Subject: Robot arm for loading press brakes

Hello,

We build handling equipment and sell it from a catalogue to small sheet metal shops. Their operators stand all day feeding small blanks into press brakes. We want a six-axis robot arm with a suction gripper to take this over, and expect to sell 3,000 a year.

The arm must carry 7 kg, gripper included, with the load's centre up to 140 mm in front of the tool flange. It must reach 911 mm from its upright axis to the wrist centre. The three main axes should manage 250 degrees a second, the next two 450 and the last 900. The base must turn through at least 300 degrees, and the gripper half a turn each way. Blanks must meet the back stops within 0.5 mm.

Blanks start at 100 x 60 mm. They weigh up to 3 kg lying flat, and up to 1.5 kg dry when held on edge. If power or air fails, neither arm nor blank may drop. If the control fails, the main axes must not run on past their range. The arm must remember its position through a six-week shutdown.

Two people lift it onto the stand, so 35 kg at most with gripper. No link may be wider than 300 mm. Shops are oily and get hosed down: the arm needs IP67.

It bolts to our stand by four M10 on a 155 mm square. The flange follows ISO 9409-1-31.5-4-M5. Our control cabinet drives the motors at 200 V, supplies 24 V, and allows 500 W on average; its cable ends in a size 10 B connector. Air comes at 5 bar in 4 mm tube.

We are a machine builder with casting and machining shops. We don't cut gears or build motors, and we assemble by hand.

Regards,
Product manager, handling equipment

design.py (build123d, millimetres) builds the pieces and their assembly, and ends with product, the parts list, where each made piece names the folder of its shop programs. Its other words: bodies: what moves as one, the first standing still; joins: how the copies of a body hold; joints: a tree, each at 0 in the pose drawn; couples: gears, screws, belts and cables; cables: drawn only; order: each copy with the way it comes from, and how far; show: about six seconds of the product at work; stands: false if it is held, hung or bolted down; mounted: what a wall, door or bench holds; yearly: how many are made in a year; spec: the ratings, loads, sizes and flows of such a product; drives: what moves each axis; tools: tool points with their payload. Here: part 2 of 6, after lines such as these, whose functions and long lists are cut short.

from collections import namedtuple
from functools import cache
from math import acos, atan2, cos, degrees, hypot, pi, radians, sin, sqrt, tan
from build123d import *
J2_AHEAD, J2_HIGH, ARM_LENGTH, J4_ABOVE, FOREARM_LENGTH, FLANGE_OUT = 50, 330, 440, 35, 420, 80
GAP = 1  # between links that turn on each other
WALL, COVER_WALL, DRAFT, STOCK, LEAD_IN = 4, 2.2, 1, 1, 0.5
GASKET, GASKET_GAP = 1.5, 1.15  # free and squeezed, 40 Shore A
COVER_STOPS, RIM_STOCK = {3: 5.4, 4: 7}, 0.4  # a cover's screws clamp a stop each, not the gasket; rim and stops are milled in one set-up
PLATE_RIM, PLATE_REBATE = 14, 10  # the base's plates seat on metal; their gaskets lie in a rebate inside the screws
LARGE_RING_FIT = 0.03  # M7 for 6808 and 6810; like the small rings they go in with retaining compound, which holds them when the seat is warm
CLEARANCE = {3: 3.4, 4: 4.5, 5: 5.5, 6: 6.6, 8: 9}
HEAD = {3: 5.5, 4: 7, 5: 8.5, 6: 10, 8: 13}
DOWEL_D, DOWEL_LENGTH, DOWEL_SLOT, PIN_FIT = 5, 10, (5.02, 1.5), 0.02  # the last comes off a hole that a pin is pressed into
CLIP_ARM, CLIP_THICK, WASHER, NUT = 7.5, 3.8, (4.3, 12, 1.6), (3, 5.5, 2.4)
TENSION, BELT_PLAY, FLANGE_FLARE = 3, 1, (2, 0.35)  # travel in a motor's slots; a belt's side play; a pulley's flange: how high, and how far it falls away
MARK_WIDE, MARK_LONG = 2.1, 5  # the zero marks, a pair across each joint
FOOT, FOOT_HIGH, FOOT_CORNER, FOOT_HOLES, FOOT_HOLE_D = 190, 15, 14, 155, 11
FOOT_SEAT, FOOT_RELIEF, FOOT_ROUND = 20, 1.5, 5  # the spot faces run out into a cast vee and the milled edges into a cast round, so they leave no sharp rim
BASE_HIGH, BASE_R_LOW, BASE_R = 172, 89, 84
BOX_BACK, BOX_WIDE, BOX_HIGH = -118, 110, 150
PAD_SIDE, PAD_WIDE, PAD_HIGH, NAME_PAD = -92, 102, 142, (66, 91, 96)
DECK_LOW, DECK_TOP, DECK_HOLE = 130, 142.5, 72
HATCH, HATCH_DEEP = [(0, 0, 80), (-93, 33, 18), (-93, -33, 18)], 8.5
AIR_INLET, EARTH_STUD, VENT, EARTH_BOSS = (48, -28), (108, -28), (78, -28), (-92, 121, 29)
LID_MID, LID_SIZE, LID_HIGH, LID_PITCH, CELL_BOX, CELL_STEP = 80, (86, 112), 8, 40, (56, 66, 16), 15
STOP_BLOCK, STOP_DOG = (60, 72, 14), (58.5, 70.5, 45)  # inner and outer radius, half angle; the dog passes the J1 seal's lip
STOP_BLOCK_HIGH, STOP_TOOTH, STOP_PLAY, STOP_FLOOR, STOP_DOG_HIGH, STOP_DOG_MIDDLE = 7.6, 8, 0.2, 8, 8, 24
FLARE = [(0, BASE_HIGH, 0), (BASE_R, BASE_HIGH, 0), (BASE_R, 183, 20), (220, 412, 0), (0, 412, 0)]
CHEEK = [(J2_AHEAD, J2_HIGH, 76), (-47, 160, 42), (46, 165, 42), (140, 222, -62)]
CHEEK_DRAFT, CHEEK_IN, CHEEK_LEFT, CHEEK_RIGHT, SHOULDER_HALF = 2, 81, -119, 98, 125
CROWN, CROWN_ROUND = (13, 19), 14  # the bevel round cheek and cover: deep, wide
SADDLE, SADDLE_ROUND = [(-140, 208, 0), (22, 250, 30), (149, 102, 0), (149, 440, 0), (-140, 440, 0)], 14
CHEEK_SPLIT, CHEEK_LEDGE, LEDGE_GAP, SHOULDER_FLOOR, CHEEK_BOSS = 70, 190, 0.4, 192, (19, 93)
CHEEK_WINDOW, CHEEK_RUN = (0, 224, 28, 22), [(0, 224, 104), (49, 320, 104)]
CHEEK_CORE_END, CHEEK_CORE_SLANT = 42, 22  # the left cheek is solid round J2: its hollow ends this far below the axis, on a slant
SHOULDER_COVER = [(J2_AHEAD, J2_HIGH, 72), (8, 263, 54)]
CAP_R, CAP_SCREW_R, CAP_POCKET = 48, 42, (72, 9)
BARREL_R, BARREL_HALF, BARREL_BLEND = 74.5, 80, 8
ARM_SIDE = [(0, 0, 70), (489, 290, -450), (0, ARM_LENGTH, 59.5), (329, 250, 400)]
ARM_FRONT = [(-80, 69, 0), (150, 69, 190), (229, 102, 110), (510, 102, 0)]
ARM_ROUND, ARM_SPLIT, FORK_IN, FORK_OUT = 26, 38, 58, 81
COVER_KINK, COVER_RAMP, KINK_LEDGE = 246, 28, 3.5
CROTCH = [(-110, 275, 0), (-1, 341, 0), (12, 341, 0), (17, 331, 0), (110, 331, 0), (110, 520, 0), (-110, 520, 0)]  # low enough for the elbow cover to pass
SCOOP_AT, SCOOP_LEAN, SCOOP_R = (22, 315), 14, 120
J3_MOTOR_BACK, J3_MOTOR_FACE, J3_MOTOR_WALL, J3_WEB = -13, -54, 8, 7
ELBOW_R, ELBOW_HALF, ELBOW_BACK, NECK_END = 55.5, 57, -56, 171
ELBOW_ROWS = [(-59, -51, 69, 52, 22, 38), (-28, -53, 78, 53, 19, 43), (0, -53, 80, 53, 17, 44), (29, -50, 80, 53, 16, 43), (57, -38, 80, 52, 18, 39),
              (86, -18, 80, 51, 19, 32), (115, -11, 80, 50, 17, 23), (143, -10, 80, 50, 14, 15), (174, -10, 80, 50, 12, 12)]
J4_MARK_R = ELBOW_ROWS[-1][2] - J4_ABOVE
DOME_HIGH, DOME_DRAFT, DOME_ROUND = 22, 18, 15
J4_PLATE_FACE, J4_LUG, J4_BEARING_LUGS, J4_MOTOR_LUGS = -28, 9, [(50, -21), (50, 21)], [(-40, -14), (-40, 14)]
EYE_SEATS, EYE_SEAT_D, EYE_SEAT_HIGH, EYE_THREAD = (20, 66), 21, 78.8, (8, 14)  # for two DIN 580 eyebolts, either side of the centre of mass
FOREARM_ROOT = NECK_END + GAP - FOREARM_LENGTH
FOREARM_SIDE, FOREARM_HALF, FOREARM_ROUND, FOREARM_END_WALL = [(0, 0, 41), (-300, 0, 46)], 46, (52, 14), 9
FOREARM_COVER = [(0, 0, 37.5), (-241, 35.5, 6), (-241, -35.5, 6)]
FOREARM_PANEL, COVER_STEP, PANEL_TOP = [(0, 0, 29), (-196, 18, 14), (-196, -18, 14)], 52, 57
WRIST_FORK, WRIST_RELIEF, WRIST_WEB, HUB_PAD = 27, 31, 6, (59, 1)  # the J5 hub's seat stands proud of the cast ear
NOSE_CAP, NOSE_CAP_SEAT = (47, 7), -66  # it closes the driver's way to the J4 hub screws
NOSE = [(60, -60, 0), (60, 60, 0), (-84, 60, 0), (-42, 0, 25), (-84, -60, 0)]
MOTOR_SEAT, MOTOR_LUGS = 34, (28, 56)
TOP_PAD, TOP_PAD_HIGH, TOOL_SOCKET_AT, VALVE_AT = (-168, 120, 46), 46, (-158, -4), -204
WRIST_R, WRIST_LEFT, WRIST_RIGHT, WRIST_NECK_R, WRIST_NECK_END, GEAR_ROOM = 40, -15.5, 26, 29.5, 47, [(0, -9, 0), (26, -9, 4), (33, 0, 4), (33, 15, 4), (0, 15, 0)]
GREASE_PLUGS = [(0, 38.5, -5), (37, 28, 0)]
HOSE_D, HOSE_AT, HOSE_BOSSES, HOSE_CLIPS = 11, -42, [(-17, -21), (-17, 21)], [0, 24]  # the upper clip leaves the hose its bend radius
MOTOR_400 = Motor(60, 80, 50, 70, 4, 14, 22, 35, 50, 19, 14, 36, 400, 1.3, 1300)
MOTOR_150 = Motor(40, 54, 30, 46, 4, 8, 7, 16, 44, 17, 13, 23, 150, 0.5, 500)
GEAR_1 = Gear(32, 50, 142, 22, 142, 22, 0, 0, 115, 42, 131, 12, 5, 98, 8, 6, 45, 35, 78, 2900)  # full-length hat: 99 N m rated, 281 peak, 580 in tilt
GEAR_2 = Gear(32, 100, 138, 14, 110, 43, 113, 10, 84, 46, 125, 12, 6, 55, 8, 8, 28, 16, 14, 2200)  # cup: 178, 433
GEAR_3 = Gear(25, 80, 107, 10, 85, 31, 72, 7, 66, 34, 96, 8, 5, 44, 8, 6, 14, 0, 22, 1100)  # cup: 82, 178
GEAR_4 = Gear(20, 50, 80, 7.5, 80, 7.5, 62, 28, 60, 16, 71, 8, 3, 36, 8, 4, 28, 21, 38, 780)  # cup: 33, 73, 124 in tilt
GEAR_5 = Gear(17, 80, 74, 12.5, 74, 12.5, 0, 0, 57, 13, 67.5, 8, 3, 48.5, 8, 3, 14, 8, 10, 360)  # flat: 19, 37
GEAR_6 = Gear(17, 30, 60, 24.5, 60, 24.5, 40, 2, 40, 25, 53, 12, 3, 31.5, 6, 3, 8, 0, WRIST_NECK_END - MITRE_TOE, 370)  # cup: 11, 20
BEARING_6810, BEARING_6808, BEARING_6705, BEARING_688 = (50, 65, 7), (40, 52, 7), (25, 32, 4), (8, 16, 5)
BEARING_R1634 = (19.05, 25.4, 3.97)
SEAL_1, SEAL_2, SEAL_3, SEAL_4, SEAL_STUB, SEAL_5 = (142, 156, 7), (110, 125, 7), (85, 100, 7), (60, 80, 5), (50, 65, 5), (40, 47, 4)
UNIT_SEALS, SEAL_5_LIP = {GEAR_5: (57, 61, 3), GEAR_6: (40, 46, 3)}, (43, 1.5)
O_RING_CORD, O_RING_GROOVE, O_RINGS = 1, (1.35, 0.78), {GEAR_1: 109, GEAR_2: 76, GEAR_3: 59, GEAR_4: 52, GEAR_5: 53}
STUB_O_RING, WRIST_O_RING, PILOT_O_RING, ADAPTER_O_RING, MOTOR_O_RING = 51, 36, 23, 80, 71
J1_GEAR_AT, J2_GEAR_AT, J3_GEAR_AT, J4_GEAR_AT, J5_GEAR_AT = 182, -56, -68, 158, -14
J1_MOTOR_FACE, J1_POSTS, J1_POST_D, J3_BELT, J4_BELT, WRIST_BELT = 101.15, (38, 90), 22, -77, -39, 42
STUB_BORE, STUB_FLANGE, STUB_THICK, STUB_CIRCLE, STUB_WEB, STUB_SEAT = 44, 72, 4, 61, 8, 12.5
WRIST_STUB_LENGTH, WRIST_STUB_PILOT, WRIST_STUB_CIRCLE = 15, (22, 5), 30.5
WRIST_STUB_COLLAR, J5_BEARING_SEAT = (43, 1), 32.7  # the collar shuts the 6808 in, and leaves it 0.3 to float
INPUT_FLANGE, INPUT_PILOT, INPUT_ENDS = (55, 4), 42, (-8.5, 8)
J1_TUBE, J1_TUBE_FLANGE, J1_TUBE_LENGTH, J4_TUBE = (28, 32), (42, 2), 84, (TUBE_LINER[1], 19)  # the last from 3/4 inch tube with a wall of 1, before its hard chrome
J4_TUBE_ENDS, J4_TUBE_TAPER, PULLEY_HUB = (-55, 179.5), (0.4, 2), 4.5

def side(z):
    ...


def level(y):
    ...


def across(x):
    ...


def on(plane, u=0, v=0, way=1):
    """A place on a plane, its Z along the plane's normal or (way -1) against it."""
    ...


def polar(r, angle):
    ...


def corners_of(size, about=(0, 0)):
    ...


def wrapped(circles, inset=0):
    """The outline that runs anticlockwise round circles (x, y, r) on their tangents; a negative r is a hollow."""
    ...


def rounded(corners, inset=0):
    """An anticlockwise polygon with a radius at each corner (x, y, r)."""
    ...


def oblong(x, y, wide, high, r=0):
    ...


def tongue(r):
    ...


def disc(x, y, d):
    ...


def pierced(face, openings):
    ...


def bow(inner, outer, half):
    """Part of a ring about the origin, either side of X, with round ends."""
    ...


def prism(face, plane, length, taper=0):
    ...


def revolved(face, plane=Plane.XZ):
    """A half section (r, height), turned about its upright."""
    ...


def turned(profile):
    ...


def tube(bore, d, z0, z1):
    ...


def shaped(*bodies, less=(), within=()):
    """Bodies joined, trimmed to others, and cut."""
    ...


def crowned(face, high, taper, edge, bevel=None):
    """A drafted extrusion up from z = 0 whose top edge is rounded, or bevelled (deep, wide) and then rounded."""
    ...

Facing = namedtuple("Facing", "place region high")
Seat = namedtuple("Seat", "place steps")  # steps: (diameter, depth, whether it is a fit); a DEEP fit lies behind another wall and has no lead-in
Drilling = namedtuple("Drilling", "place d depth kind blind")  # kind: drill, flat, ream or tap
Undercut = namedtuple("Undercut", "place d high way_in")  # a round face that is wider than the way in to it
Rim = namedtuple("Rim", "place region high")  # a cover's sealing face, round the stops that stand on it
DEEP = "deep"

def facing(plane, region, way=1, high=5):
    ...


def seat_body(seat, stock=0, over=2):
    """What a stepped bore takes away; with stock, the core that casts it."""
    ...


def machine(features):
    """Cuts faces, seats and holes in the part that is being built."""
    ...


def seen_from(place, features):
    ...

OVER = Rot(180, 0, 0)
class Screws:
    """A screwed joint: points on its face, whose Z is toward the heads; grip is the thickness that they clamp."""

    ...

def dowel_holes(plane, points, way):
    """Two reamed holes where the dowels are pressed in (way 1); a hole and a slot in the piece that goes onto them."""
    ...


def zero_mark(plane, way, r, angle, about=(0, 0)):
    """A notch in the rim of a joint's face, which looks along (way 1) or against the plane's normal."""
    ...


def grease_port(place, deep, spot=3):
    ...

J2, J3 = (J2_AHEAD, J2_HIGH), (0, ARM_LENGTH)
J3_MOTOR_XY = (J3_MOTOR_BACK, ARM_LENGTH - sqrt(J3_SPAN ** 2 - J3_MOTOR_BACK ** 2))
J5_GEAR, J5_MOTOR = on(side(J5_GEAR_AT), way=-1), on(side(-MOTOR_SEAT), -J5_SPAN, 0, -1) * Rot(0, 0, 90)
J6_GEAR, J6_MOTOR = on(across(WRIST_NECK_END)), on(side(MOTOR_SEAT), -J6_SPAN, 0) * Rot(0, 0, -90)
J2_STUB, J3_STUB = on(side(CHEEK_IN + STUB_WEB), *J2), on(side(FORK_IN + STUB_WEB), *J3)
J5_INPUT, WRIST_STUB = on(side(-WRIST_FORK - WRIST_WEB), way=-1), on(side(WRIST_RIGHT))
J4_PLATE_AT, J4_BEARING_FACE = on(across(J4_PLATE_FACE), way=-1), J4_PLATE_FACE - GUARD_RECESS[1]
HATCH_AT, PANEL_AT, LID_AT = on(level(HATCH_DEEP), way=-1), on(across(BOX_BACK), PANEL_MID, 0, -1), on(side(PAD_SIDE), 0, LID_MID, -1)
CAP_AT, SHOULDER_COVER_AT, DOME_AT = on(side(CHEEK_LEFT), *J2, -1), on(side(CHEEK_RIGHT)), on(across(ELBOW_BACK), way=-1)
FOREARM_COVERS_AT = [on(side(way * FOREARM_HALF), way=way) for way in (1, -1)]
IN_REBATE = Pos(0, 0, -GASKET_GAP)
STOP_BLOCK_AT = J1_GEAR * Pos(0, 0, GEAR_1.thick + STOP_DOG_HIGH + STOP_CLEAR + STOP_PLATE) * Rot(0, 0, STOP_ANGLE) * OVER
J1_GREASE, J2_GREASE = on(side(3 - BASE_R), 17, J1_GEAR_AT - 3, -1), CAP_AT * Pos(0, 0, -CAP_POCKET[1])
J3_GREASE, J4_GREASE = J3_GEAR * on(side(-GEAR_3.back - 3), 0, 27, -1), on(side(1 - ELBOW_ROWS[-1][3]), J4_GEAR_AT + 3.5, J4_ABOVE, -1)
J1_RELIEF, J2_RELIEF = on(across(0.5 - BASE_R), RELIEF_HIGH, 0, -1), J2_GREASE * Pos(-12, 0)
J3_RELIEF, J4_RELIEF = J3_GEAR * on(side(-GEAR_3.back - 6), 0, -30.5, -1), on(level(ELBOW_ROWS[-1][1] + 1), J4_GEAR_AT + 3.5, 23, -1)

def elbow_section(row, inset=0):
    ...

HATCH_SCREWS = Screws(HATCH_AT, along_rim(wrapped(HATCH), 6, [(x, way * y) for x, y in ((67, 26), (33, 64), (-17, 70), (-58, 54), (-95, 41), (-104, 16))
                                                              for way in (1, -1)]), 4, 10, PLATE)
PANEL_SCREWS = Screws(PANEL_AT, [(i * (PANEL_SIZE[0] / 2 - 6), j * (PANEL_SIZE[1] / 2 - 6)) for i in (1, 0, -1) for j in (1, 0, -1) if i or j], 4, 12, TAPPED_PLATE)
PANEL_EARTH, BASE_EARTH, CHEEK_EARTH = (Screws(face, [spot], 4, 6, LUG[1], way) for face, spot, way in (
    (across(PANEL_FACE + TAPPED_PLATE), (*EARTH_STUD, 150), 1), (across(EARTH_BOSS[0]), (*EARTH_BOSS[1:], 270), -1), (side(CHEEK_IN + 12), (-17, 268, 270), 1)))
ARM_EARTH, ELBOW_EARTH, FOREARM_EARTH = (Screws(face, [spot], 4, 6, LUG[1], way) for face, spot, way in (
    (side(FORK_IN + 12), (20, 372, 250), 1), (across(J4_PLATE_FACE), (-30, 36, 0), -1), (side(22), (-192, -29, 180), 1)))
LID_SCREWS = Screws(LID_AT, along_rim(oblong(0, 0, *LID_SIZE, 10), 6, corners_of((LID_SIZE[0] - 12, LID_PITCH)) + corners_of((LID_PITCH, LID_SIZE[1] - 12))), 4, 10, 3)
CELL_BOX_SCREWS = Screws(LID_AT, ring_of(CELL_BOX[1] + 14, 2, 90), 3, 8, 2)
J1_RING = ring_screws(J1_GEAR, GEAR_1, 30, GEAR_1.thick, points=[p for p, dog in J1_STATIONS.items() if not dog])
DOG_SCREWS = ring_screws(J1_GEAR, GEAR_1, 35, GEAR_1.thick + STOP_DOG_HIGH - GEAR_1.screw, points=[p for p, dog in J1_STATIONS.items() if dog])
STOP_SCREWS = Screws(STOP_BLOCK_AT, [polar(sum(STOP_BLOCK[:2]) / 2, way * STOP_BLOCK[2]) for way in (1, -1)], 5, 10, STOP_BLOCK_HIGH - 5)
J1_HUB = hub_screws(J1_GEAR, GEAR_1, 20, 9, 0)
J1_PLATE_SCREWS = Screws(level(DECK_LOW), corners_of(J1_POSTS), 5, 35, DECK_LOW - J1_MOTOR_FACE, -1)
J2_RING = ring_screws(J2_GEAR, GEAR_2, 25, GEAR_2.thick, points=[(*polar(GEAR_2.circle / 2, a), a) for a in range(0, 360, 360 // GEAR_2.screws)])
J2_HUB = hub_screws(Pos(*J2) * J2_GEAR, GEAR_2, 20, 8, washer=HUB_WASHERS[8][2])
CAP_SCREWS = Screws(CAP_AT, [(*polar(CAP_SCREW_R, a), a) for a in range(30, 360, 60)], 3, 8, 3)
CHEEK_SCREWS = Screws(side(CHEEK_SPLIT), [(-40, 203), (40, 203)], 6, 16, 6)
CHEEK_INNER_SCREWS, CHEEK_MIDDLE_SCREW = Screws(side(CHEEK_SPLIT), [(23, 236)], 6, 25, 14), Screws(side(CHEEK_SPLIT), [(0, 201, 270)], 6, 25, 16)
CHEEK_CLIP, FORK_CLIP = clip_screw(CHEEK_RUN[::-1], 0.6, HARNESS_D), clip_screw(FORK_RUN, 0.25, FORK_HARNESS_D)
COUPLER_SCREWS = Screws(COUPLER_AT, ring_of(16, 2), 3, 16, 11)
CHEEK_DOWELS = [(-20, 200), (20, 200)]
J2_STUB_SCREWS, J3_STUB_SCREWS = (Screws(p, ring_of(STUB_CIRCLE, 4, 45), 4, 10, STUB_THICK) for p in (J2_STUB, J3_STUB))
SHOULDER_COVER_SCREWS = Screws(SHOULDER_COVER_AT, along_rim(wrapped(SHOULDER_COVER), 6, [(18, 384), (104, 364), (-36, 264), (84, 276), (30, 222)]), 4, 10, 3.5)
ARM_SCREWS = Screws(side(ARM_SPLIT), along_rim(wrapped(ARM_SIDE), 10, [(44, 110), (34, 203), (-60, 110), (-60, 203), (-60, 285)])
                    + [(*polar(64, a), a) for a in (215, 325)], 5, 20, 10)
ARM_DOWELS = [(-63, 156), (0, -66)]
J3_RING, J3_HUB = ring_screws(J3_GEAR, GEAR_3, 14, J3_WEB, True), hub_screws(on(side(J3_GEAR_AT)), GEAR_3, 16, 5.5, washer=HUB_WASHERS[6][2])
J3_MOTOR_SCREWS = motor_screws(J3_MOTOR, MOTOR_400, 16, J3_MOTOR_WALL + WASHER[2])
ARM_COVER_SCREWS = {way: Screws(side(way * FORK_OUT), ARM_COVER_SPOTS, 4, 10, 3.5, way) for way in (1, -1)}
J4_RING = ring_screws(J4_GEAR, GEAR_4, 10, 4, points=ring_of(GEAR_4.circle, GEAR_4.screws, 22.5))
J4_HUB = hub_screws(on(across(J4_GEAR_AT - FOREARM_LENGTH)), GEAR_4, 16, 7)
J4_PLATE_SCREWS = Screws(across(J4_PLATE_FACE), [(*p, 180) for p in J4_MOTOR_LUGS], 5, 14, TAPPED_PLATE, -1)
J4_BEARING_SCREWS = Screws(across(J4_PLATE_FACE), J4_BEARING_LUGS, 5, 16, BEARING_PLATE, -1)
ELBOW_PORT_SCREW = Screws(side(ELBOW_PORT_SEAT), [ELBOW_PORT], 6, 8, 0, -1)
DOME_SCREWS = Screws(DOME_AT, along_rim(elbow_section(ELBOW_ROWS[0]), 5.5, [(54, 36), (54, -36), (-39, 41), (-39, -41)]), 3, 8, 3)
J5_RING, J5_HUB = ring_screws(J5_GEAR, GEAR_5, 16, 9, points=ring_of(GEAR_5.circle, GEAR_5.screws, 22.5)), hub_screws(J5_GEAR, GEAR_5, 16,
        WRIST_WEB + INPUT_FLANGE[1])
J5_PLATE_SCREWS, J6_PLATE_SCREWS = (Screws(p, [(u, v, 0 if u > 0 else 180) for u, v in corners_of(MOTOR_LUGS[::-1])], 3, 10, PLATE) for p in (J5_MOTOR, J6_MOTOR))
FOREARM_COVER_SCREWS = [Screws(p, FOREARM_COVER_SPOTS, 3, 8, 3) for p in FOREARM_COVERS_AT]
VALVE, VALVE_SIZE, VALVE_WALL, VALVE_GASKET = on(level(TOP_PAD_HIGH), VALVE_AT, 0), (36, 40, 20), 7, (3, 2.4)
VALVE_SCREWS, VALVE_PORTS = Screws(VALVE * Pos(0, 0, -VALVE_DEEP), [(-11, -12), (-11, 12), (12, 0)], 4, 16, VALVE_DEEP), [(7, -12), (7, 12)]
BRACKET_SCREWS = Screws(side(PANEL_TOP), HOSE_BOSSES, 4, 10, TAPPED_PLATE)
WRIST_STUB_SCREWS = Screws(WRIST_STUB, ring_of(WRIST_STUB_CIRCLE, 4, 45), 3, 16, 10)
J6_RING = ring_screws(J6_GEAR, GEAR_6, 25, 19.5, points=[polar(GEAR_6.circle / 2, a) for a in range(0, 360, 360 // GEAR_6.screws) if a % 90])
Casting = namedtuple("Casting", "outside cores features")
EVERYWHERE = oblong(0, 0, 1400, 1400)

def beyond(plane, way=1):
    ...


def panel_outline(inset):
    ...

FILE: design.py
@cache
def base_casting():
    """Foot, drum and connector box. The J1 reducer stands on its deck, with the motor hanging below."""
    lean = BOX_HIGH * tan(radians(DRAFT)) + STOCK
    seal_seat = Seat(on(level(BASE_HIGH)), [(SEAL_1[1], SEAL_1[2] + 1, True)])
    gear_face = J1_GEAR_AT - GEAR_1.face
    gear_seat = Seat(on(level(DECK_TOP)), [(GEAR_1.hub, DECK_TOP - gear_face, True)])
    cone = lambda inset, y0, y1: revolved(rounded([(0, y0, 0), *((BASE_R_LOW + (BASE_R - BASE_R_LOW) * y / BASE_HIGH - inset, y, 0) for y in (y0, y1)), (0, y1, 0)]),
                                          Plane.XY)
    floor, sunk = on(level(-STOCK)), DECK_TOP - STOP_BLOCK_AT.position.Y
    round_block = lambda inward, outward: bow(STOP_BLOCK[0] - inward, STOP_BLOCK[1] + outward, STOP_BLOCK[2])
    feet = Screws(level(0), corners_of((FOOT_HOLES, FOOT_HOLES)), 8, 0, FOOT_HIGH - STOCK)
    relief = turned([(FOOT_SEAT / 2, FOOT_HIGH - FOOT_RELIEF), *((FOOT_SEAT / 2 + way * 2 * FOOT_RELIEF, FOOT_HIGH) for way in (1, -1))])
    with BuildPart() as outside:
        add(floor * crowned(oblong(0, 0, FOOT, FOOT, FOOT_CORNER), FOOT_HIGH + STOCK, 2, FOOT_ROUND))
        add(cone(0, -STOCK, BASE_HIGH + STOCK))
        add(floor * crowned(oblong((BOX_BACK - lean) / 2, 0, lean - BOX_BACK, BOX_WIDE + lean, 8), BOX_HIGH, DRAFT, 4))
        add(floor * crowned(oblong(0, (lean - PAD_SIDE) / 2, PAD_WIDE, lean - PAD_SIDE, 8), PAD_HIGH, DRAFT, 4))
        add(floor * crowned(oblong(0, -NAME_PAD[1] / 2, *NAME_PAD[:2], 8), NAME_PAD[2], DRAFT, 4))
        add([p * relief for p in feet.places], mode=Mode.SUBTRACT)
    with BuildPart() as room:
        add(cone(WALL, FOOT_HIGH, DECK_LOW - STOCK))
        add(prism(oblong((BOX_BACK + WALL + 1) / 2, 0, -BOX_BACK - WALL - 1, BOX_WIDE - 2 * WALL - 1, 5), level(FOOT_HIGH), BOX_HIGH - FOOT_HIGH - WALL - 2))
        add(prism(oblong(0, (-PAD_SIDE - WALL - 1) / 2, PAD_WIDE - 2 * WALL - 5, -PAD_SIDE - WALL - 1, 5), level(FOOT_HIGH), DECK_LOW - STOCK - FOOT_HIGH))
        add(cone(0, DECK_LOW - STOCK, BASE_HIGH), mode=Mode.SUBTRACT)
        add(prism(wrapped(HATCH, PLATE_RIM), level(-30), 30 + FOOT_HIGH + 1))
        add(prism(wrapped(HATCH, STOCK), level(-30), 30 + HATCH_DEEP - STOCK))
        add(prism(panel_outline(PLATE_RIM), Plane(PANEL_AT).offset(-10), 20))
        add(prism(oblong(0, 0, CELL_BOX[0] + 2, CELL_BOX[1] + 2, 3), Plane(LID_AT).offset(-10), 20))
        add(on(level(0)) * turned([(0, DECK_LOW - 5), (DECK_HOLE / 2, DECK_LOW - 5), (DECK_HOLE / 2, DECK_TOP), (GEAR_1.hub / 2 + 3, DECK_TOP),
                                   (GEAR_1.hub / 2 + 9, DECK_TOP - 6), (BASE_R - WALL - 1, DECK_TOP - 6), (BASE_R - WALL - 1, BASE_HIGH - 16),
                                   (GEAR_1.flange / 2 + 3, BASE_HIGH - 11), (GEAR_1.flange / 2 + 3, BASE_HIGH), (0, BASE_HIGH)]))
        add([seat_body(seal_seat, STOCK, 30), seat_body(gear_seat, STOCK)])
        add(HATCH_SCREWS.bosses(z1=STOCK, r=5, tie=12) + PANEL_SCREWS.bosses(r=7, z1=5) + LID_SCREWS.bosses(z1=5, tie=8) + CELL_BOX_SCREWS.bosses(z1=5),
            mode=Mode.SUBTRACT)
        add(prism(wrapped([(*EARTH_BOSS[1:], 5), (EARTH_BOSS[1], BOX_WIDE / 2, 4)]), across(EARTH_BOSS[0] - STOCK), 13), mode=Mode.SUBTRACT)
        add(STOP_BLOCK_AT * prism(round_block(3, 13), side(-STOP_FLOOR), STOP_FLOOR + sunk), mode=Mode.SUBTRACT)
    datum = FOOT / 2 - 2 * STOCK + 15  # the front and right edges of the foot are milled, to locate it on the stand
    return Casting(outside.part, [room.part], [
        facing(level(0), EVERYWHERE, -1), facing(level(HATCH_DEEP), wrapped(HATCH), -1, HATCH_DEEP + 1), facing(level(BASE_HIGH), EVERYWHERE),
        facing(across(BOX_BACK), EVERYWHERE, -1), facing(side(PAD_SIDE), oblong(0, FOOT_HIGH + 101, 300, 200), -1), seal_seat, gear_seat,
        *(Drilling(p * OVER, FOOT_HOLE_D, FOOT_HIGH, "drill", False) for p in feet.places), *feet.sunk(2, FOOT_SEAT - HEAD[feet.size]),
        *HATCH_SCREWS.tapped(), *PANEL_SCREWS.tapped(), *LID_SCREWS.tapped(), *CELL_BOX_SCREWS.tapped(),
        *J1_HUB.clear(True, STOCK), *J1_HUB.sunk(3, 2), J1_HUB.dowel_hole, *J1_PLATE_SCREWS.tapped_from_behind(gear_face - DECK_LOW),
        *(Drilling(p * Pos(0, 0, 2), d, 2, "flat", True) for s, d in ((J1_PLATE_SCREWS, J1_POST_D + 1), (BASE_EARTH, 12)) for p in s.places), *BASE_EARTH.tapped(),
        Facing(STOP_BLOCK_AT, round_block(STOP_PLAY, STOP_PLAY), sunk + STOCK), *STOP_SCREWS.tapped(STOP_FLOOR),
        Facing(HATCH_AT * IN_REBATE, wrapped(HATCH, PLATE_REBATE), GASKET), Facing(PANEL_AT * IN_REBATE, panel_outline(PLATE_REBATE), GASKET),
        *(facing(level(FOOT_HIGH + 1), edge, -1, FOOT_HIGH + 2) for edge in (oblong(datum, 0, 30, FOOT + 40), oblong(0, -datum, FOOT + 40, 30))),
        *grease_port(J1_RELIEF, 0)[:2], zero_mark(level(BASE_HIGH), 1, BASE_R, 135)])


def shoulder_body(inset=0):
    """The skirt on J1 and both cheeks, before the saddle is cut between them."""
    with BuildPart() as part:
        if inset:
            extrude(wrapped(CHEEK, inset), -CHEEK_LEFT - CROWN[0] + 1, both=True, taper=CHEEK_DRAFT)
        else:
            add(crowned(wrapped(CHEEK), STOCK - CHEEK_LEFT, CHEEK_DRAFT, CROWN_ROUND, CROWN))
            mirror(about=Plane.XY)
        add(Pos(0, 2 * inset) * revolved(rounded(FLARE), Plane.XY), mode=Mode.INTERSECT)
    return part.part


def saddle(grown=0):
    """The room in which the upper arm swings."""
    with BuildPart() as part:
        extrude(rounded(SADDLE, -grown), CHEEK_IN + grown, both=True)
        fillet([e for e in part.edges() if abs(e.center().Z) > CHEEK_IN - 1 and e.bounding_box().max.Y < J2_HIGH], SADDLE_ROUND + grown)
        with Locations(J2):
            Cylinder(BARREL_R + GAP + grown, 2 * (CHEEK_IN + grown))
    return part.part


@cache
def shoulder_casting():
    """Skirt on the J1 reducer, and the left cheek, which holds the hub of the J2 reducer."""
    underside = BASE_HIGH + GAP
    j1_seat = Seat(on(level(underside), way=-1),
                   [(GEAR_1.flange, J1_GEAR_AT - underside, True), (J1_TUBE_FLANGE[0], J1_GEAR_AT - underside + J1_TUBE_FLANGE[1], False)])
    out = -CHEEK_IN - J2_GEAR_AT
    j2_seat = Seat(on(side(-CHEEK_IN), *J2),
                   [(SEAL_2[1], SEAL_2[2] + 1, True), (GEAR_2.body + 4, out + GEAR_2.front + 1, False), (GEAR_2.hub, out + GEAR_2.face, True)])
    notch = prism(oblong(0, CHEEK_LEDGE + STOCK + 150, 400, 300), side(CHEEK_SPLIT + STOCK), 100)
    with BuildPart() as outside:
        add(shoulder_body())
        add(beyond(side(BASE_R + 6)), mode=Mode.SUBTRACT)
        add(prism(disc(0, 0, CAP_POCKET[0] - 2 * STOCK), Plane(CAP_AT).offset(2), -CAP_POCKET[1] - 1, 5), mode=Mode.SUBTRACT)
    with BuildPart() as room:
        add(shoulder_body(WALL + 1))
        for body in (saddle(WALL + 1), beyond(level(SHOULDER_FLOOR), -1), beyond(side(CHEEK_SPLIT - 9)), Pos(*J2) * tube(0, SEAL_2[1] + 9, CHEEK_LEFT, 0)):
            add(body, mode=Mode.SUBTRACT)
        add(Pos(*J2) * Rot(0, 0, -CHEEK_CORE_SLANT) * beyond(level(-CHEEK_CORE_END)), mode=Mode.SUBTRACT)
        add(CHEEK_SCREWS.bosses() + CHEEK_INNER_SCREWS.bosses() + CHEEK_MIDDLE_SCREW.bosses(r=6, tie=8), mode=Mode.SUBTRACT)
        add(on(level(0)) * turned([(0, 150), (J1_TUBE[1] / 2, 150), (J1_TUBE[1] / 2, J1_GEAR_AT + 6), (50, J1_GEAR_AT + 6), (56, SHOULDER_FLOOR + 1),
                                   (0, SHOULDER_FLOOR + 1)]))
        add(prism(oblong(*CHEEK_WINDOW, 8), side(CHEEK_SPLIT - 15), 25))
        add(seat_body(j1_seat, STOCK, 25))
        add(on(level(underside - STOCK)) * tube(0, 2 * BASE_R + 20, -24, 0))
    groove = revolved(oblong(GEAR_2.hub / 2 + 8, CHEEK_LEFT + 19, 10, 24, 4))
    fork = shaped(saddle(), notch, seat_body(j2_seat, STOCK), Pos(*J2) * groove)
    under_wall = lambda spot: max(spot.X, spot.Z) > GEAR_1.circle / 2 - 1
    return Casting(outside.part, [room.part, fork], [
        facing(level(underside), EVERYWHERE, -1), facing(side(CHEEK_SPLIT), oblong(0, CHEEK_LEDGE + 100, 400, 200), high=22),
        facing(side(CHEEK_LEFT), EVERYWHERE, -1),
        j1_seat, j2_seat, Seat(CAP_AT, [(*CAP_POCKET, False)]), *J2_HUB.clear(), *CAP_SCREWS.tapped(),
        *(blind if under_wall(blind.place.position) else through for blind, through in zip(J1_RING.tapped(), J1_RING.tapped(SHOULDER_FLOOR - J1_GEAR_AT))),
        *DOG_SCREWS.tapped(SHOULDER_FLOOR - J1_GEAR_AT),
        Drilling(J2_HUB.dowel * Pos(0, 0, J2_HUB.grip), DOWEL_D - PIN_FIT, J2_HUB.grip, "ream", False),
        *grease_port(J1_GREASE, 13, 6), *(Drilling(p, 5, J2_HUB.grip, "tap", False) for p in (J2_GREASE, J2_RELIEF)),
        zero_mark(level(underside), -1, BASE_R, 135), zero_mark(side(-CHEEK_IN), 1, BARREL_R - 1.5, 150, J2),
        *CHEEK_SCREWS.tapped(), *CHEEK_INNER_SCREWS.tapped(), *CHEEK_MIDDLE_SCREW.tapped(), *dowel_holes(side(CHEEK_SPLIT), CHEEK_DOWELS, 1)])


def o_ring_step(bore):
    """The recess at the mouth of a pilot's bore, in which a flange squeezes an O-ring."""
    return bore + O_RING_CORD + O_RING_GROOVE[0], O_RING_GROOVE[1], False


def earth_stud(stud, through=0):
    return [Drilling(stud.places[0] * Pos(0, 0, 2), 11, 2, "flat", True), *stud.tapped(through)]


def stub_features(place, screws, clip):
    return [Facing(place, disc(0, 0, STUB_FLANGE + 6), 3), Seat(place, [o_ring_step(STUB_O_RING), (BEARING_6810[0], STUB_WEB + 2, True)]), *screws.tapped(STUB_WEB),
            Facing(clip.places[0], disc(0, 0, 22), 3), *clip.tapped()]


@cache
def cheek_casting():
    """The right cheek: it carries the J2 stub and leads the harness up to it."""
    bosses = [Pos(*p) * prism(disc(0, 0, CHEEK_BOSS[0] + 2), side(CHEEK_SPLIT + 3), CHEEK_BOSS[1] - CHEEK_SPLIT - 3, 3) for p in CHEEK_SCREWS.points]
    slab = prism(oblong(0, CHEEK_LEDGE - 1 + 150, 400, 300), side(CHEEK_SPLIT - STOCK), CHEEK_RIGHT - CHEEK_SPLIT + 2 * STOCK, DRAFT)
    outside = shaped(shoulder_body(), bosses, within=[slab])
    with BuildPart() as room:
        add(prism(wrapped(SHOULDER_COVER, WALL), side(CHEEK_IN + WALL), 40))
        add([*SHOULDER_COVER_SCREWS.bosses(-20, 30, tie=8), *CHEEK_CLIP.bosses(z1=STOCK), *CHEEK_EARTH.bosses(z1=STOCK, r=4.5),
             *COUPLER_SCREWS.bosses(z1=STOCK, r=4), J2_STUB * tube(0, STUB_FLANGE + 3, -STUB_WEB, STOCK)], mode=Mode.SUBTRACT)
        add([prism(oblong(*CHEEK_WINDOW, 8), side(CHEEK_SPLIT - 20), 40), J2_STUB * tube(0, BEARING_6810[0] - 2 * STOCK, -STUB_WEB - 1, 5)])
    return Casting(outside, [room.part, saddle()], [
        facing(side(CHEEK_SPLIT), EVERYWHERE, -1), facing(side(CHEEK_RIGHT), EVERYWHERE),
        facing(side(CHEEK_RIGHT - 6), oblong(0, CHEEK_LEDGE + LEDGE_GAP - 15, 300, 30), -1, 24),
        *stub_features(J2_STUB, J2_STUB_SCREWS, CHEEK_CLIP), *SHOULDER_COVER_SCREWS.tapped(), *CHEEK_SCREWS.clear(), *CHEEK_SCREWS.sunk(20),
        *CHEEK_INNER_SCREWS.clear(), *CHEEK_INNER_SCREWS.sunk(2), *CHEEK_MIDDLE_SCREW.clear(), *CHEEK_MIDDLE_SCREW.sunk(13), *earth_stud(CHEEK_EARTH),
        *COUPLER_SCREWS.tapped(), *(Drilling(p * Pos(0, 0, 2), 11, 2, "flat", True) for p in COUPLER_SCREWS.places),
        *dowel_holes(side(CHEEK_SPLIT), CHEEK_DOWELS, -1)])


@cache
def arm_body(inset=0):
    """Waist and fork as one body: the side view cut by the front view, with rounded edges."""
    front = [(y, -z, r) for y, z, r in ARM_FRONT] + ARM_FRONT[::-1]
    with BuildPart() as part:
        extrude(wrapped(ARM_SIDE, inset), 120, taper=DRAFT)
        extrude(Plane.YZ * rounded(front, inset), 200, both=True, mode=Mode.INTERSECT)
        fillet([e for e in part.edges() if e.bounding_box().min.Z > 1 and not (e.geom_type == GeomType.LINE and abs((e % 0).X) > 0.999)], ARM_ROUND - inset)
        mirror(about=Plane.XY)
    return part.part


def barrel(r, half):
    end = r - half * tan(radians(DRAFT))
    return Rot(0, 0, -90) * turned([(0, -half), (end, -half), (r, 0), (end, half), (0, half)])


@cache
def arm_skin():
    with BuildPart() as part:
        add(arm_body())
        add(barrel(BARREL_R, BARREL_HALF + STOCK))
        split(bisect_by=Plane.XY)
        fillet([e for e in part.edges() if 1 < (e @ 0.5).Z < BARREL_HALF - 1 and (e @ 0.5).Y > 0 and all(hypot((e @ t).X, (e @ t).Y) < BARREL_R + 0.1
                for t in (0, 0.5, 1))], BARREL_BLEND)
        mirror(about=Plane.XY)
    return part.part


def fork_gap(grown=0):
    """The room in which the elbow swings: over the crotch, and a scoop down the front."""
    with BuildPart() as part:
        with BuildSketch(Plane((*SCOOP_AT, 0), x_dir=(*polar(1, SCOOP_LEAN), 0), z_dir=(*polar(1, 90 + SCOOP_LEAN), 0))):
            with Locations((SCOOP_R, 0)):
                Circle(SCOOP_R + grown)
            Rectangle(120, 2 * (FORK_IN + grown), mode=Mode.INTERSECT)
        extrude(amount=150, both=True)
        extrude(rounded(CROTCH, -grown), FORK_IN + grown, both=True)
    return part.part


def cover_zone(way, lift=0, ramp=0, kink=COVER_KINK):
    """What lies outside the seat of an upper arm cover: flat above the kink, a ramp below it."""
    knee = kink + ramp / sin(radians(COVER_RAMP)) - lift / tan(radians(COVER_RAMP))
    zone = prism(rounded([(knee, FORK_OUT + lift, 0), (600, FORK_OUT + lift, 0), (600, 160, 0),
                          (knee - (160 - FORK_OUT - lift) / tan(radians(COVER_RAMP)), 160, 0)]), across(-150), 300)
    return zone if way > 0 else zone.mirror(Plane.XY)


@cache
def arm_room():
    below_kink = beyond(level(COVER_KINK + KINK_LEDGE), -1)
    with BuildPart() as room:
        add(arm_body(WALL))
        add(fork_gap(WALL), mode=Mode.SUBTRACT)
        add(barrel(BARREL_R - WALL, BARREL_HALF - WALL - 1))
        for way in (1, -1):
            add(shaped(cover_zone(way, -WALL - 1, -WALL - 1), within=[below_kink]), mode=Mode.SUBTRACT)
            add(ARM_COVER_SCREWS[way].bosses(FORK_IN - FORK_OUT + 1, 30, tie=8), mode=Mode.SUBTRACT)
        add(ARM_SCREWS.bosses(z1=0, r=6, tie=10) + [Pos(*p) * Rot(0, 0, a) * prism(tongue(6), side(ARM_SPLIT - 11), 22) for p, a in zip(ARM_DOWELS, (180, 270))],
            mode=Mode.SUBTRACT)
    return room.part


@cache
def arm_casting():
    """Drive side of the upper arm: seats for the J2 and J3 reducers, and a wall for the J3 motor."""
    j2_seat = Seat(on(side(-BARREL_HALF), way=-1), [(GEAR_2.flange + 0.6, BARREL_HALF + J2_GEAR_AT, False), (GEAR_2.pilot, BARREL_HALF + J2_GEAR_AT + 21, True)])
    j3_seat = Seat(on(side(-FORK_IN), *J3), [(GEAR_3.flange + 0.6, -FORK_IN - J3_GEAR_AT, False), (GEAR_3.pilot, -FORK_IN - J3_GEAR_AT + J3_WEB + 3, True)])
    behind = J3_MOTOR_FACE - J3_MOTOR_WALL
    motor_eye = Seat(on(side(behind), *J3_MOTOR_XY, -1), [(MOTOR_400.pilot + TENSION + 0.2, J3_MOTOR_WALL + 3, False)])
    screws = [p * Pos(0, 0, J3_MOTOR_WALL) for p in J3_MOTOR_SCREWS.places]
    outside = shaped(arm_skin(), less=[beyond(side(ARM_SPLIT + STOCK)), cover_zone(-1, STOCK)])
    with BuildPart() as room:
        add(arm_room())
        add(tube(0, 2 * BARREL_R - 1, -BARREL_HALF, J2_GEAR_AT + 11), mode=Mode.SUBTRACT)
        add(J2_RING.bosses(z1=0, r=5.5, tie=8), mode=Mode.SUBTRACT)  # the screws' heads are wet, so their holes are blind
        add(Pos(*J3) * tube(0, 2 * ARM_SIDE[2][2] - 2, J3_GEAR_AT - J3_WEB - STOCK, -FORK_IN), mode=Mode.SUBTRACT)
        add(prism(oblong(0, J3_MOTOR_XY[1] + 10, 200, 100), side(behind - STOCK), J3_MOTOR_WALL + 2 * STOCK), mode=Mode.SUBTRACT)
        add([seat_body(j2_seat, STOCK, 30), seat_body(motor_eye, STOCK)])
    return Casting(outside, [room.part, shaped(fork_gap(), seat_body(j3_seat, STOCK))], [
        facing(side(ARM_SPLIT), EVERYWHERE), facing(side(-BARREL_HALF), oblong(0, 0, 300, 260), -1),
        facing(side(-FORK_OUT), oblong(0, COVER_KINK + 198, 300, 400), -1, 3),
        facing(side(J3_MOTOR_FACE), oblong(*J3_MOTOR_XY, MOTOR_400.frame + 3, MOTOR_400.frame + 4 + TENSION, 10), high=3),
        motor_eye, *(Undercut(p, WASHER[1] + TENSION + 0.5, 3, WASHER[1] + 0.5) for p in screws),
        *(Drilling(p, MOTOR_400.screw + TENSION + 0.2, J3_MOTOR_WALL, "drill", False) for p in screws),
        j2_seat, j3_seat, *J2_RING.tapped(), *J3_RING.clear(), *J3_RING.sunk(8), *ARM_SCREWS.tapped(), *ARM_COVER_SCREWS[-1].tapped(),
        *dowel_holes(side(ARM_SPLIT), ARM_DOWELS, 1),
        zero_mark(side(-BARREL_HALF), -1, BARREL_R - 1.5, 150), zero_mark(side(-FORK_IN), 1, ARM_SIDE[2][2] - 1, 90, J3)])


def arm_screw_pockets():
    return [Facing(p, tongue(5), 42) for p in ARM_SCREWS.seats[:2]]

@cache
def arm_side_casting():
    """Harness side of the upper arm, with the J2 bearing and the J3 stub."""
    outside = shaped(arm_skin(), less=[beyond(side(ARM_SPLIT - STOCK), -1), cover_zone(1, STOCK)])
    seat = Seat(on(side(BARREL_HALF)), [(BEARING_6810[1] - LARGE_RING_FIT, STUB_SEAT, True), (BEARING_6810[1] - 5, STUB_SEAT + 5, False)])
    with BuildPart() as room:
        add(arm_room())
        add(tube(0, BEARING_6810[1] + 11, BARREL_HALF - STUB_SEAT - 2.5, BARREL_HALF), mode=Mode.SUBTRACT)
        add(ARM_SCREWS.bosses(-3, 60, r=8, tie=10), mode=Mode.SUBTRACT)
        add([J3_STUB * tube(0, STUB_FLANGE + 3, -STUB_WEB, STOCK), *FORK_CLIP.bosses(z1=STOCK), *ARM_EARTH.bosses(z1=STOCK, r=4.5)], mode=Mode.SUBTRACT)
        add([seat_body(seat, STOCK, 30), J3_STUB * tube(0, BEARING_6810[0] - 2 * STOCK, -STUB_WEB - 1, 5)])
    return Casting(outside, [room.part, fork_gap()], [
        facing(side(ARM_SPLIT), EVERYWHERE, -1), facing(side(BARREL_HALF), oblong(0, 0, 300, 260)),
        facing(side(FORK_OUT), oblong(0, COVER_KINK + 198, 300, 400), high=3),
        seat, *stub_features(J3_STUB, J3_STUB_SCREWS, FORK_CLIP), *ARM_SCREWS.clear(), *ARM_SCREWS.sunk(42), *ARM_COVER_SCREWS[1].tapped(),
        *arm_screw_pockets(), *earth_stud(ARM_EARTH), *dowel_holes(side(ARM_SPLIT), ARM_DOWELS, -1)])


def elbow_body(inset=0):
    with BuildPart() as part:
        for rows in (ELBOW_ROWS[:5], ELBOW_ROWS[4:]):
            loft([across(row[0]) * elbow_section(row, inset) for row in rows])
    return part.part


@cache
def elbow_casting():
    """It turns on the J3 hub and holds the J4 motor behind and the J4 reducer in its neck."""
    out = ELBOW_HALF + J3_GEAR_AT
    j3_seat = Seat(on(side(-ELBOW_HALF), way=-1),
                   [(SEAL_3[1], SEAL_3[2] + 1, True), (GEAR_3.body + 3, out + GEAR_3.front + 1, False), (GEAR_3.hub, out + GEAR_3.face, True)])
    bearing_seat = Seat(on(side(ELBOW_HALF)), [(BEARING_6810[1] - LARGE_RING_FIT, STUB_SEAT, True), (BEARING_6810[1] - 5, STUB_SEAT + 5, False)])
    j4_seat = Seat(on(across(NECK_END), J4_ABOVE, 0), [(GEAR_4.flange, NECK_END - J4_GEAR_AT, True), (GEAR_4.pilot + 0.6, NECK_END - J4_GEAR_AT + 11, False)])
    eyes = [on(level(EYE_SEAT_HIGH), x, 0) for x in EYE_SEATS]
    with BuildPart() as outside:
        add(elbow_body())
        extrude(oblong((ELBOW_BACK + NECK_END) / 2, 0, NECK_END - ELBOW_BACK + 4 * STOCK, 200), ELBOW_HALF, both=True, taper=DRAFT, mode=Mode.INTERSECT)
        add(barrel(ELBOW_R, ELBOW_HALF + STOCK))
    with BuildPart() as room:
        add(elbow_body(WALL))
        add(prism(elbow_section(ELBOW_ROWS[0], WALL), across(ELBOW_ROWS[0][0]), -25))
        add(beyond(across(J4_GEAR_AT - 8)), mode=Mode.SUBTRACT)
        add(turned([(0, -60), (SEAL_3[1] / 2 + 3.5, -60), (SEAL_3[1] / 2 + 3.5, -46), (GEAR_3.body / 2 + 5, -43), (GEAR_3.body / 2 + 5, -32),
                    (GEAR_3.hub / 2, J3_HUB.heads[0].position.Z + STOCK), (0, J3_HUB.heads[0].position.Z + STOCK)]), mode=Mode.SUBTRACT)
        add(tube(0, BEARING_6810[1] + 11, ELBOW_HALF - STUB_SEAT - 2.5, ELBOW_HALF), mode=Mode.SUBTRACT)
        add(DOME_SCREWS.bosses(z1=30, r=5, tie=8) + ELBOW_PORT_SCREW.bosses(), mode=Mode.SUBTRACT)
        add([lug for s in (J4_PLATE_SCREWS, J4_BEARING_SCREWS) for lug in s.bosses(-J4_LUG, STOCK, 5.5, 30)], mode=Mode.SUBTRACT)
        add([p * tube(0, 2 * EYE_THREAD[0], -EYE_THREAD[1] - 8, 0) for p in eyes], mode=Mode.SUBTRACT)
        add(ELBOW_EARTH.places[0] * Rot(0, 0, -90) * prism(tongue(4.5), side(-7), 7 + STOCK), mode=Mode.SUBTRACT)
        add([seat_body(s, STOCK, 30) for s in (j3_seat, bearing_seat, j4_seat)])
    return Casting(outside.part, [room.part], [
        facing(side(-ELBOW_HALF), EVERYWHERE, -1), facing(side(ELBOW_HALF), EVERYWHERE), facing(across(NECK_END), EVERYWHERE),
        facing(across(ELBOW_BACK), EVERYWHERE, -1),
        j3_seat, bearing_seat, j4_seat, *J3_HUB.clear(True, STOCK), *J3_HUB.sunk(4, 3), *J4_RING.tapped(8), *DOME_SCREWS.tapped(), *J4_PLATE_SCREWS.tapped(J4_LUG),
        *J4_BEARING_SCREWS.tapped(J4_LUG), *(Drilling(p * Pos(0, 0, 2), 19, 2, "flat", True) for p in J4_BEARING_SCREWS.places),
        Facing(J4_PLATE_AT, wrapped([(y, 1.5 * z, 6.5) for y, z in J4_MOTOR_LUGS]), 2), *ELBOW_PORT_SCREW.sunk(3, 2), *ELBOW_PORT_SCREW.tapped(),
        J3_HUB.dowel_hole, *grease_port(J4_GREASE, 10), *grease_port(J4_RELIEF, 13), *earth_stud(ELBOW_EARTH, 7),
        *(Drilling(p * Pos(0, 0, 2), EYE_SEAT_D, 2, "flat", True) for p in eyes), *(Drilling(p, *EYE_THREAD, "tap", True) for p in eyes),
        zero_mark(side(-ELBOW_HALF), -1, ELBOW_R - 1, 90), zero_mark(across(NECK_END), 1, J4_MARK_R, 0, (J4_ABOVE, 0))])


def forearm_body(inset=0):
    with BuildPart() as part:
        add(crowned(wrapped(FOREARM_SIDE, inset), FOREARM_ROUND[0] - inset, DRAFT, FOREARM_ROUND[1] - inset))
        mirror(about=Plane.XY)
    return part.part


def wrist_gap(grown=0):
    """The room in which the wrist swings; behind the bearings it is wider, for the neck."""
    slab = lambda half: prism(rounded(NOSE, -grown), side(-half - grown), 2 * (half + grown))
    eye = prism(wrapped([(0, 0, WRIST_R - grown), (60, 0, 70)]), side(-FOREARM_HALF), 2 * FOREARM_HALF)
    pad = [] if grown else [tube(0, HUB_PAD[0], -WRIST_RELIEF, STOCK - WRIST_FORK)]
    return shaped(Pos(0, 0, -HUB_PAD[1] / 2) * slab(WRIST_FORK + HUB_PAD[1] / 2), shaped(slab(WRIST_RELIEF), less=[eye]), less=pad)


@cache
def forearm_casting():
    """An open frame on the J4 hub, with lugs for both wrist motors and a fork for the wrist."""
    inner_face = FOREARM_ROOT + FOREARM_END_WALL
    j4_seat = Seat(on(across(FOREARM_ROOT), way=-1), [(GEAR_4.hub, J4_GEAR_AT + GEAR_4.face - NECK_END - GAP, True),
                                                      (BEARING_R1634[0], J4_TUBE_ENDS[1] - NECK_END - GAP, True), (J4_TUBE[0], FOREARM_END_WALL + 3, False)])
    left_seat = Seat(on(side(-FOREARM_HALF), way=-1), [(INPUT_FLANGE[0] + 1, FOREARM_HALF - WRIST_FORK - WRIST_WEB, False)])
    left_bore = Seat(on(side(STOCK - WRIST_FORK)), [(INPUT_PILOT, WRIST_WEB + 4, DEEP)])
    boss_top = WRIST_RIGHT + WRIST_STUB_LENGTH - WRIST_STUB_COLLAR[1]
    right_seat = Seat(on(side(FOREARM_HALF)), [
        (INPUT_FLANGE[0] + 1, FOREARM_HALF - boss_top, False), (BEARING_6808[1] - LARGE_RING_FIT, FOREARM_HALF - J5_BEARING_SEAT, True),
        (SEAL_5[1], FOREARM_HALF - WRIST_FORK - SEAL_5_LIP[1], True), (SEAL_5_LIP[0], FOREARM_HALF - WRIST_FORK + 2, False)])
    nose_seat = Seat(on(across(NOSE[3][0])), [(NOSE_CAP[0], NOSE[3][0] - NOSE_CAP_SEAT, DEEP)])
    with BuildPart() as outside:
        add(forearm_body())
        with BuildSketch():
            with Locations((TOP_PAD[0], TOP_PAD_HIGH - 3)):
                Trapezoid(TOP_PAD[1] + 16, 9, 45)
        extrude(amount=TOP_PAD[2] / 2, both=True, taper=DRAFT)
        extrude(oblong(FOREARM_ROOT - 2 + 200, 0, 400, 200), FOREARM_HALF + STOCK, both=True, taper=DRAFT, mode=Mode.INTERSECT)
    with BuildPart() as room:
        add(prism(wrapped(FOREARM_SIDE, WALL), side(-FOREARM_HALF + 5), 2 * FOREARM_HALF - 10))
        add(prism(wrapped(FOREARM_SIDE, WALL + 3.5), side(-FOREARM_HALF - 25), 2 * FOREARM_HALF + 50))
        for body in (beyond(across(inner_face - 0.5), -1), wrist_gap(WALL), on(across(FOREARM_ROOT)) * tube(0, GEAR_4.hub_circle + 9, 0, FOREARM_END_WALL + STOCK),
                     tube(0, 2 * WRIST_R - 2, -WRIST_FORK - WRIST_WEB - STOCK, 0), tube(0, BEARING_6808[1] + 9, 0, boss_top + STOCK),
                     prism(oblong(0, 0, VALVE_SIZE[0] + 4, VALVE_SIZE[1] + 4, 4), Plane(VALVE), -VALVE_WALL),
                     prism(disc(*TOOL_SOCKET_AT, 22), level(TOP_PAD_HIGH), -VALVE_WALL - 1), on(across(NOSE_CAP_SEAT)) * tube(0, NOSE_CAP[0] + 8, -3, 20),
                     FOREARM_EARTH.places[0] * Rot(0, 0, 90) * prism(tongue(4.5), side(-7), 7 + STOCK)):
            add(body, mode=Mode.SUBTRACT)
        add([b for s in FOREARM_COVER_SCREWS for b in s.bosses(-16, 30, 5, 8)], mode=Mode.SUBTRACT)
        add([b for s in (J5_PLATE_SCREWS, J6_PLATE_SCREWS) for b in s.bosses(-7, STOCK, 4.5, 14)], mode=Mode.SUBTRACT)
        for seat, over in ((left_seat, 2), (left_bore, 2), (right_seat, 2), (j4_seat, 25)):
            add(seat_body(seat, STOCK, over))
        add(on(across(NOSE_CAP_SEAT)) * tube(0, NOSE_CAP[0] - 3, -5, 22))
    top = lambda x, z, d: Drilling(on(level(TOP_PAD_HIGH), x, z), d, VALVE_WALL + 1, "drill", False)
    return Casting(outside.part, [room.part, wrist_gap()], [
        facing(side(FOREARM_HALF), EVERYWHERE), facing(side(-FOREARM_HALF), EVERYWHERE, -1), facing(across(FOREARM_ROOT), EVERYWHERE, -1),
        facing(level(TOP_PAD_HIGH), EVERYWHERE),
        *(Facing(p, oblong(0, 0, MOTOR_LUGS[1] + 11, MOTOR_150.frame + 4 + TENSION, 5), 3) for p in (J5_MOTOR, J6_MOTOR)),
        facing(side(-25), wrapped([(inner_face + 10, -21, 10), (inner_face + 10, 21, 10)]), high=50), j4_seat, left_seat, right_seat, left_bore,
        Undercut(on(side(-WRIST_FORK)), HUB_PAD[0] + 3, 4, SEAL_5_LIP[0]), nose_seat, J4_HUB.dowel_hole, *earth_stud(FOREARM_EARTH, 7),
        zero_mark(across(FOREARM_ROOT), -1, J4_MARK_R, 0),
        facing(level(WRIST_R - 0.5), wrapped([(0, -WRIST_FORK - z, MARK_WIDE / 2) for z in (-1, MARK_LONG - 1)]), high=2),
        *J4_HUB.clear(True, STOCK), *(Drilling(p * Pos(0, 0, WRIST_WEB), CLEARANCE[J5_HUB.size], WRIST_WEB, "drill", False) for p in J5_HUB.places),
        *(h for s in FOREARM_COVER_SCREWS for h in s.tapped()), *J5_PLATE_SCREWS.tapped(7), *J6_PLATE_SCREWS.tapped(7),
        *VALVE_SCREWS.clear(), *(top(VALVE_AT + u, v, 8.5) for u, v in VALVE_PORTS),
        Drilling(on(level(TOP_PAD_HIGH), *TOOL_SOCKET_AT), 16, VALVE_WALL + 1, "tap", False)])


GREASE_PLUGS_AT = [on(level(y), x, -z) for x, y, z in GREASE_PLUGS]


@cache
def wrist_casting():
    """It turns on the J5 reducer; mitre gears in its grease room drive the J6 reducer on its neck."""
    j6_seat = Seat(J6_GEAR, [(GEAR_6.pilot, GEAR_6.back + 0.5, True)])
    stub_bore = Seat(WRIST_STUB, [o_ring_step(PILOT_O_RING), (WRIST_STUB_PILOT[0], WRIST_RIGHT - GEAR_ROOM[-1][1] + 2, True)])
    with BuildPart() as outside:
        add(on(across(0)) * turned([(0, 18), (WRIST_NECK_R + 4, 18), (WRIST_NECK_R, 33), (WRIST_NECK_R, 60), (0, 60)]))
        extrude(oblong(0, 0, 2 * (WRIST_NECK_END + 2 * STOCK), 100), WRIST_R, both=True, taper=2 * DRAFT, mode=Mode.INTERSECT)
        add(turned([(0, -40), (WRIST_R - 0.7, -40), (WRIST_R, 0), (WRIST_R - 0.7, 40), (0, 40)]))
        add(turned([(0, WRIST_RIGHT + STOCK), (WRIST_R + 0.5, WRIST_RIGHT + STOCK), (WRIST_R + 2, 45), (0, 45)]), mode=Mode.SUBTRACT)
        add(turned([(0, -45), (WRIST_R + 1.2, -45), (WRIST_R + 0.5, WRIST_LEFT - STOCK), (0, WRIST_LEFT - STOCK)]), mode=Mode.SUBTRACT)
    with BuildPart() as room:
        add(revolved(rounded(GEAR_ROOM)))
        add([J6_GEAR * tube(0, 23, -WRIST_NECK_END + 3, 0), seat_body(j6_seat, STOCK, 25), seat_body(Seat(WRIST_STUB, stub_bore.steps[1:]), STOCK, 25)])
    swing = disc(0, 0, 2 * WRIST_R + 4)
    return Casting(outside.part, [room.part], [
        facing(side(WRIST_RIGHT), swing, high=8), facing(side(WRIST_LEFT), swing, -1, 18), facing(across(WRIST_NECK_END), EVERYWHERE),
        Seat(on(side(WRIST_LEFT), way=-1), [(GEAR_5.flange, J5_GEAR_AT - WRIST_LEFT, True)]), j6_seat, stub_bore,
        *J5_RING.tapped(), *J6_RING.tapped(), *WRIST_STUB_SCREWS.tapped(),
        *(hole for p in GREASE_PLUGS_AT for hole in grease_port(p, 18)), Drilling(J5_GEAR, 5, GEAR_ROOM[0][1] - J5_GEAR_AT, "drill", False),
        zero_mark(side(WRIST_RIGHT), 1, WRIST_R - 0.5, 90)])


def cast_and_machined(casting):
    with BuildPart() as part:
        add(casting.outside)
        for core in casting.cores:
            add(core, mode=Mode.SUBTRACT)
        machine(casting.features)
    return part.part


def make_base():
    return cast_and_machined(base_casting())


def make_shoulder_housing():
    return cast_and_machined(shoulder_casting())


def make_shoulder_cheek():
    return cast_and_machined(cheek_casting())


def make_upper_arm():
    return cast_and_machined(arm_casting())


def make_upper_arm_side():
    return cast_and_machined(arm_side_casting())


def make_elbow_housing():
    return cast_and_machined(elbow_casting())


def make_forearm():
    return cast_and_machined(forearm_casting())


def make_wrist_housing():
    return cast_and_machined(wrist_casting())


# ======== Covers and their gaskets, each standing on the seat that it closes

Cover = namedtuple("Cover", "outside inside zone features")


def cover_with(outside, inside, screws, place, zone=None, stock=RIM_STOCK, posts=(), high=30):
    """A shell with a pocket outside, a boss inside and a stop underneath at each screw. Posts (x, y, d) are faced level with the stops."""
    r, spread, d = HEAD[screws.size] / 2 + 0.6, tan(radians(2)), CLEARANCE[screws.size]
    places = [place.inverse() * p for p in screws.places]
    seat, islands = places[0].position.Z, [(*p, COVER_STOPS[screws.size]) for p in screws.points] + list(posts)
    stops = [Pos(x, y, seat) * turned([(0, -stock), (wide / 2 + stock - 0.1, -stock), (wide / 2 + stock, GASKET), (0, GASKET)]) for x, y, wide in islands]
    pocket = shaped(prism(tongue(r + high * spread), side(screws.grip + high), -high, 2),
                    turned([(0, -1), (d / 2 - 0.05, -1), (d / 2 + 0.2, screws.grip + 0.5), (0, screws.grip + 0.5)]))
    boss = prism(tongue(r + 1.8 + high * spread), side(screws.grip + high), -high - screws.grip - 3, 2)
    milled = [facing(side(seat), EVERYWHERE, -1), Rim(*facing(side(seat + GASKET_GAP), pierced(EVERYWHERE, [disc(*p) for p in islands]), -1))]
    return Cover(shaped(outside, stops, less=[[p * pocket for p in places]]), shaped(inside, less=[[p * boss for p in places]]),
                 shaped(zone or beyond(side(GASKET_GAP - stock)), stops), milled if stock else [])


def shell_of(cover, features=None):
    with BuildPart() as part:
        add(cover.outside)
        add(cover.zone, mode=Mode.INTERSECT)
        add(cover.inside, mode=Mode.SUBTRACT)
        machine(cover.features if features is None else features)
    return part.part


@cache
def shoulder_cover():
    body = lambda w: shaped(crowned(wrapped(SHOULDER_COVER, w), SHOULDER_HALF - CHEEK_RIGHT - w, 4, CROWN_ROUND - w, (CROWN[0] - w / 2, CROWN[1] - w * 0.7)),
                            within=[Pos(0, 2 * w - 9, -CHEEK_RIGHT) * revolved(rounded(FLARE), Plane.XY)])
    return cover_with(body(0), body(COVER_WALL), SHOULDER_COVER_SCREWS, SHOULDER_COVER_AT)


@cache
def shoulder_cap():
    high = SHOULDER_HALF + CHEEK_LEFT
    return cover_with(crowned(disc(0, 0, 2 * CAP_R), high, 15, 4), crowned(disc(0, 0, CAP_POCKET[0]), high - COVER_WALL, 15, 2), CAP_SCREWS, CAP_AT)


@cache
def arm_cover():
    near = cover_zone(1, -3, -3)
    rib = prism(rounded([(COVER_KINK + 0.5, FORK_OUT - 5, 0), (COVER_KINK + 2.5, FORK_OUT - 5, 0), (COVER_KINK + 3.3, 105, 0), (COVER_KINK - 0.3, 105, 0)]),
                across(-100), 200)
    return cover_with(shaped(arm_body(), within=[near]), shaped(arm_body(COVER_WALL), within=[near], less=[rib]), ARM_COVER_SCREWS[1], Location(),
                      cover_zone(1, GASKET_GAP - RIM_STOCK, 0.8))


def dome_outline(inset=0):
    _, low, top, half, r_low, r_top = ELBOW_ROWS[0]
    return rounded([(low, -half, r_low), (top, -half, r_top), (top, half, r_top), (low, half, r_low)], inset + 0.3)


@cache
def elbow_cover():
    body = lambda w: crowned(dome_outline(w * 1.1), DOME_HIGH - w, DOME_DRAFT, DOME_ROUND - w)
    return cover_with(body(0), body(COVER_WALL), DOME_SCREWS, DOME_AT)


@cache
def forearm_cover():
    step, top = COVER_STEP - FOREARM_HALF, PANEL_TOP - FOREARM_HALF
    body = lambda w: shaped(crowned(wrapped(FOREARM_COVER, w), step - w, 5, 3.5 - w),
                            Pos(0, 0, step - 1 - w) * crowned(wrapped(FOREARM_PANEL, w / 2), top - step + 1, 35, 5 - w))
    posts = [Pos(*p) * turned([(0, 0), (4, 0), (4.4, top), (0, top)]) for p in HOSE_BOSSES]
    cover = cover_with(body(0), shaped(body(2), less=[posts]), FOREARM_COVER_SCREWS[0], FOREARM_COVERS_AT[0], posts=[(*p, COVER_STOPS[3]) for p in HOSE_BOSSES])
    holes = [hole._replace(depth=6.4) for hole in BRACKET_SCREWS.tapped()]  # blind, so that the cover stays tight
    return cover._replace(features=cover.features + seen_from(FOREARM_COVERS_AT[0], holes))


@cache
def battery_lid():
    body = lambda w: crowned(oblong(0, 0, *(s - 2 * w for s in LID_SIZE), 10 - w), LID_HIGH - w, 3, 4 - w)
    return cover_with(body(0), body(COVER_WALL), LID_SCREWS, LID_AT, stock=0)


def make_shoulder_cover():
    return shell_of(shoulder_cover())
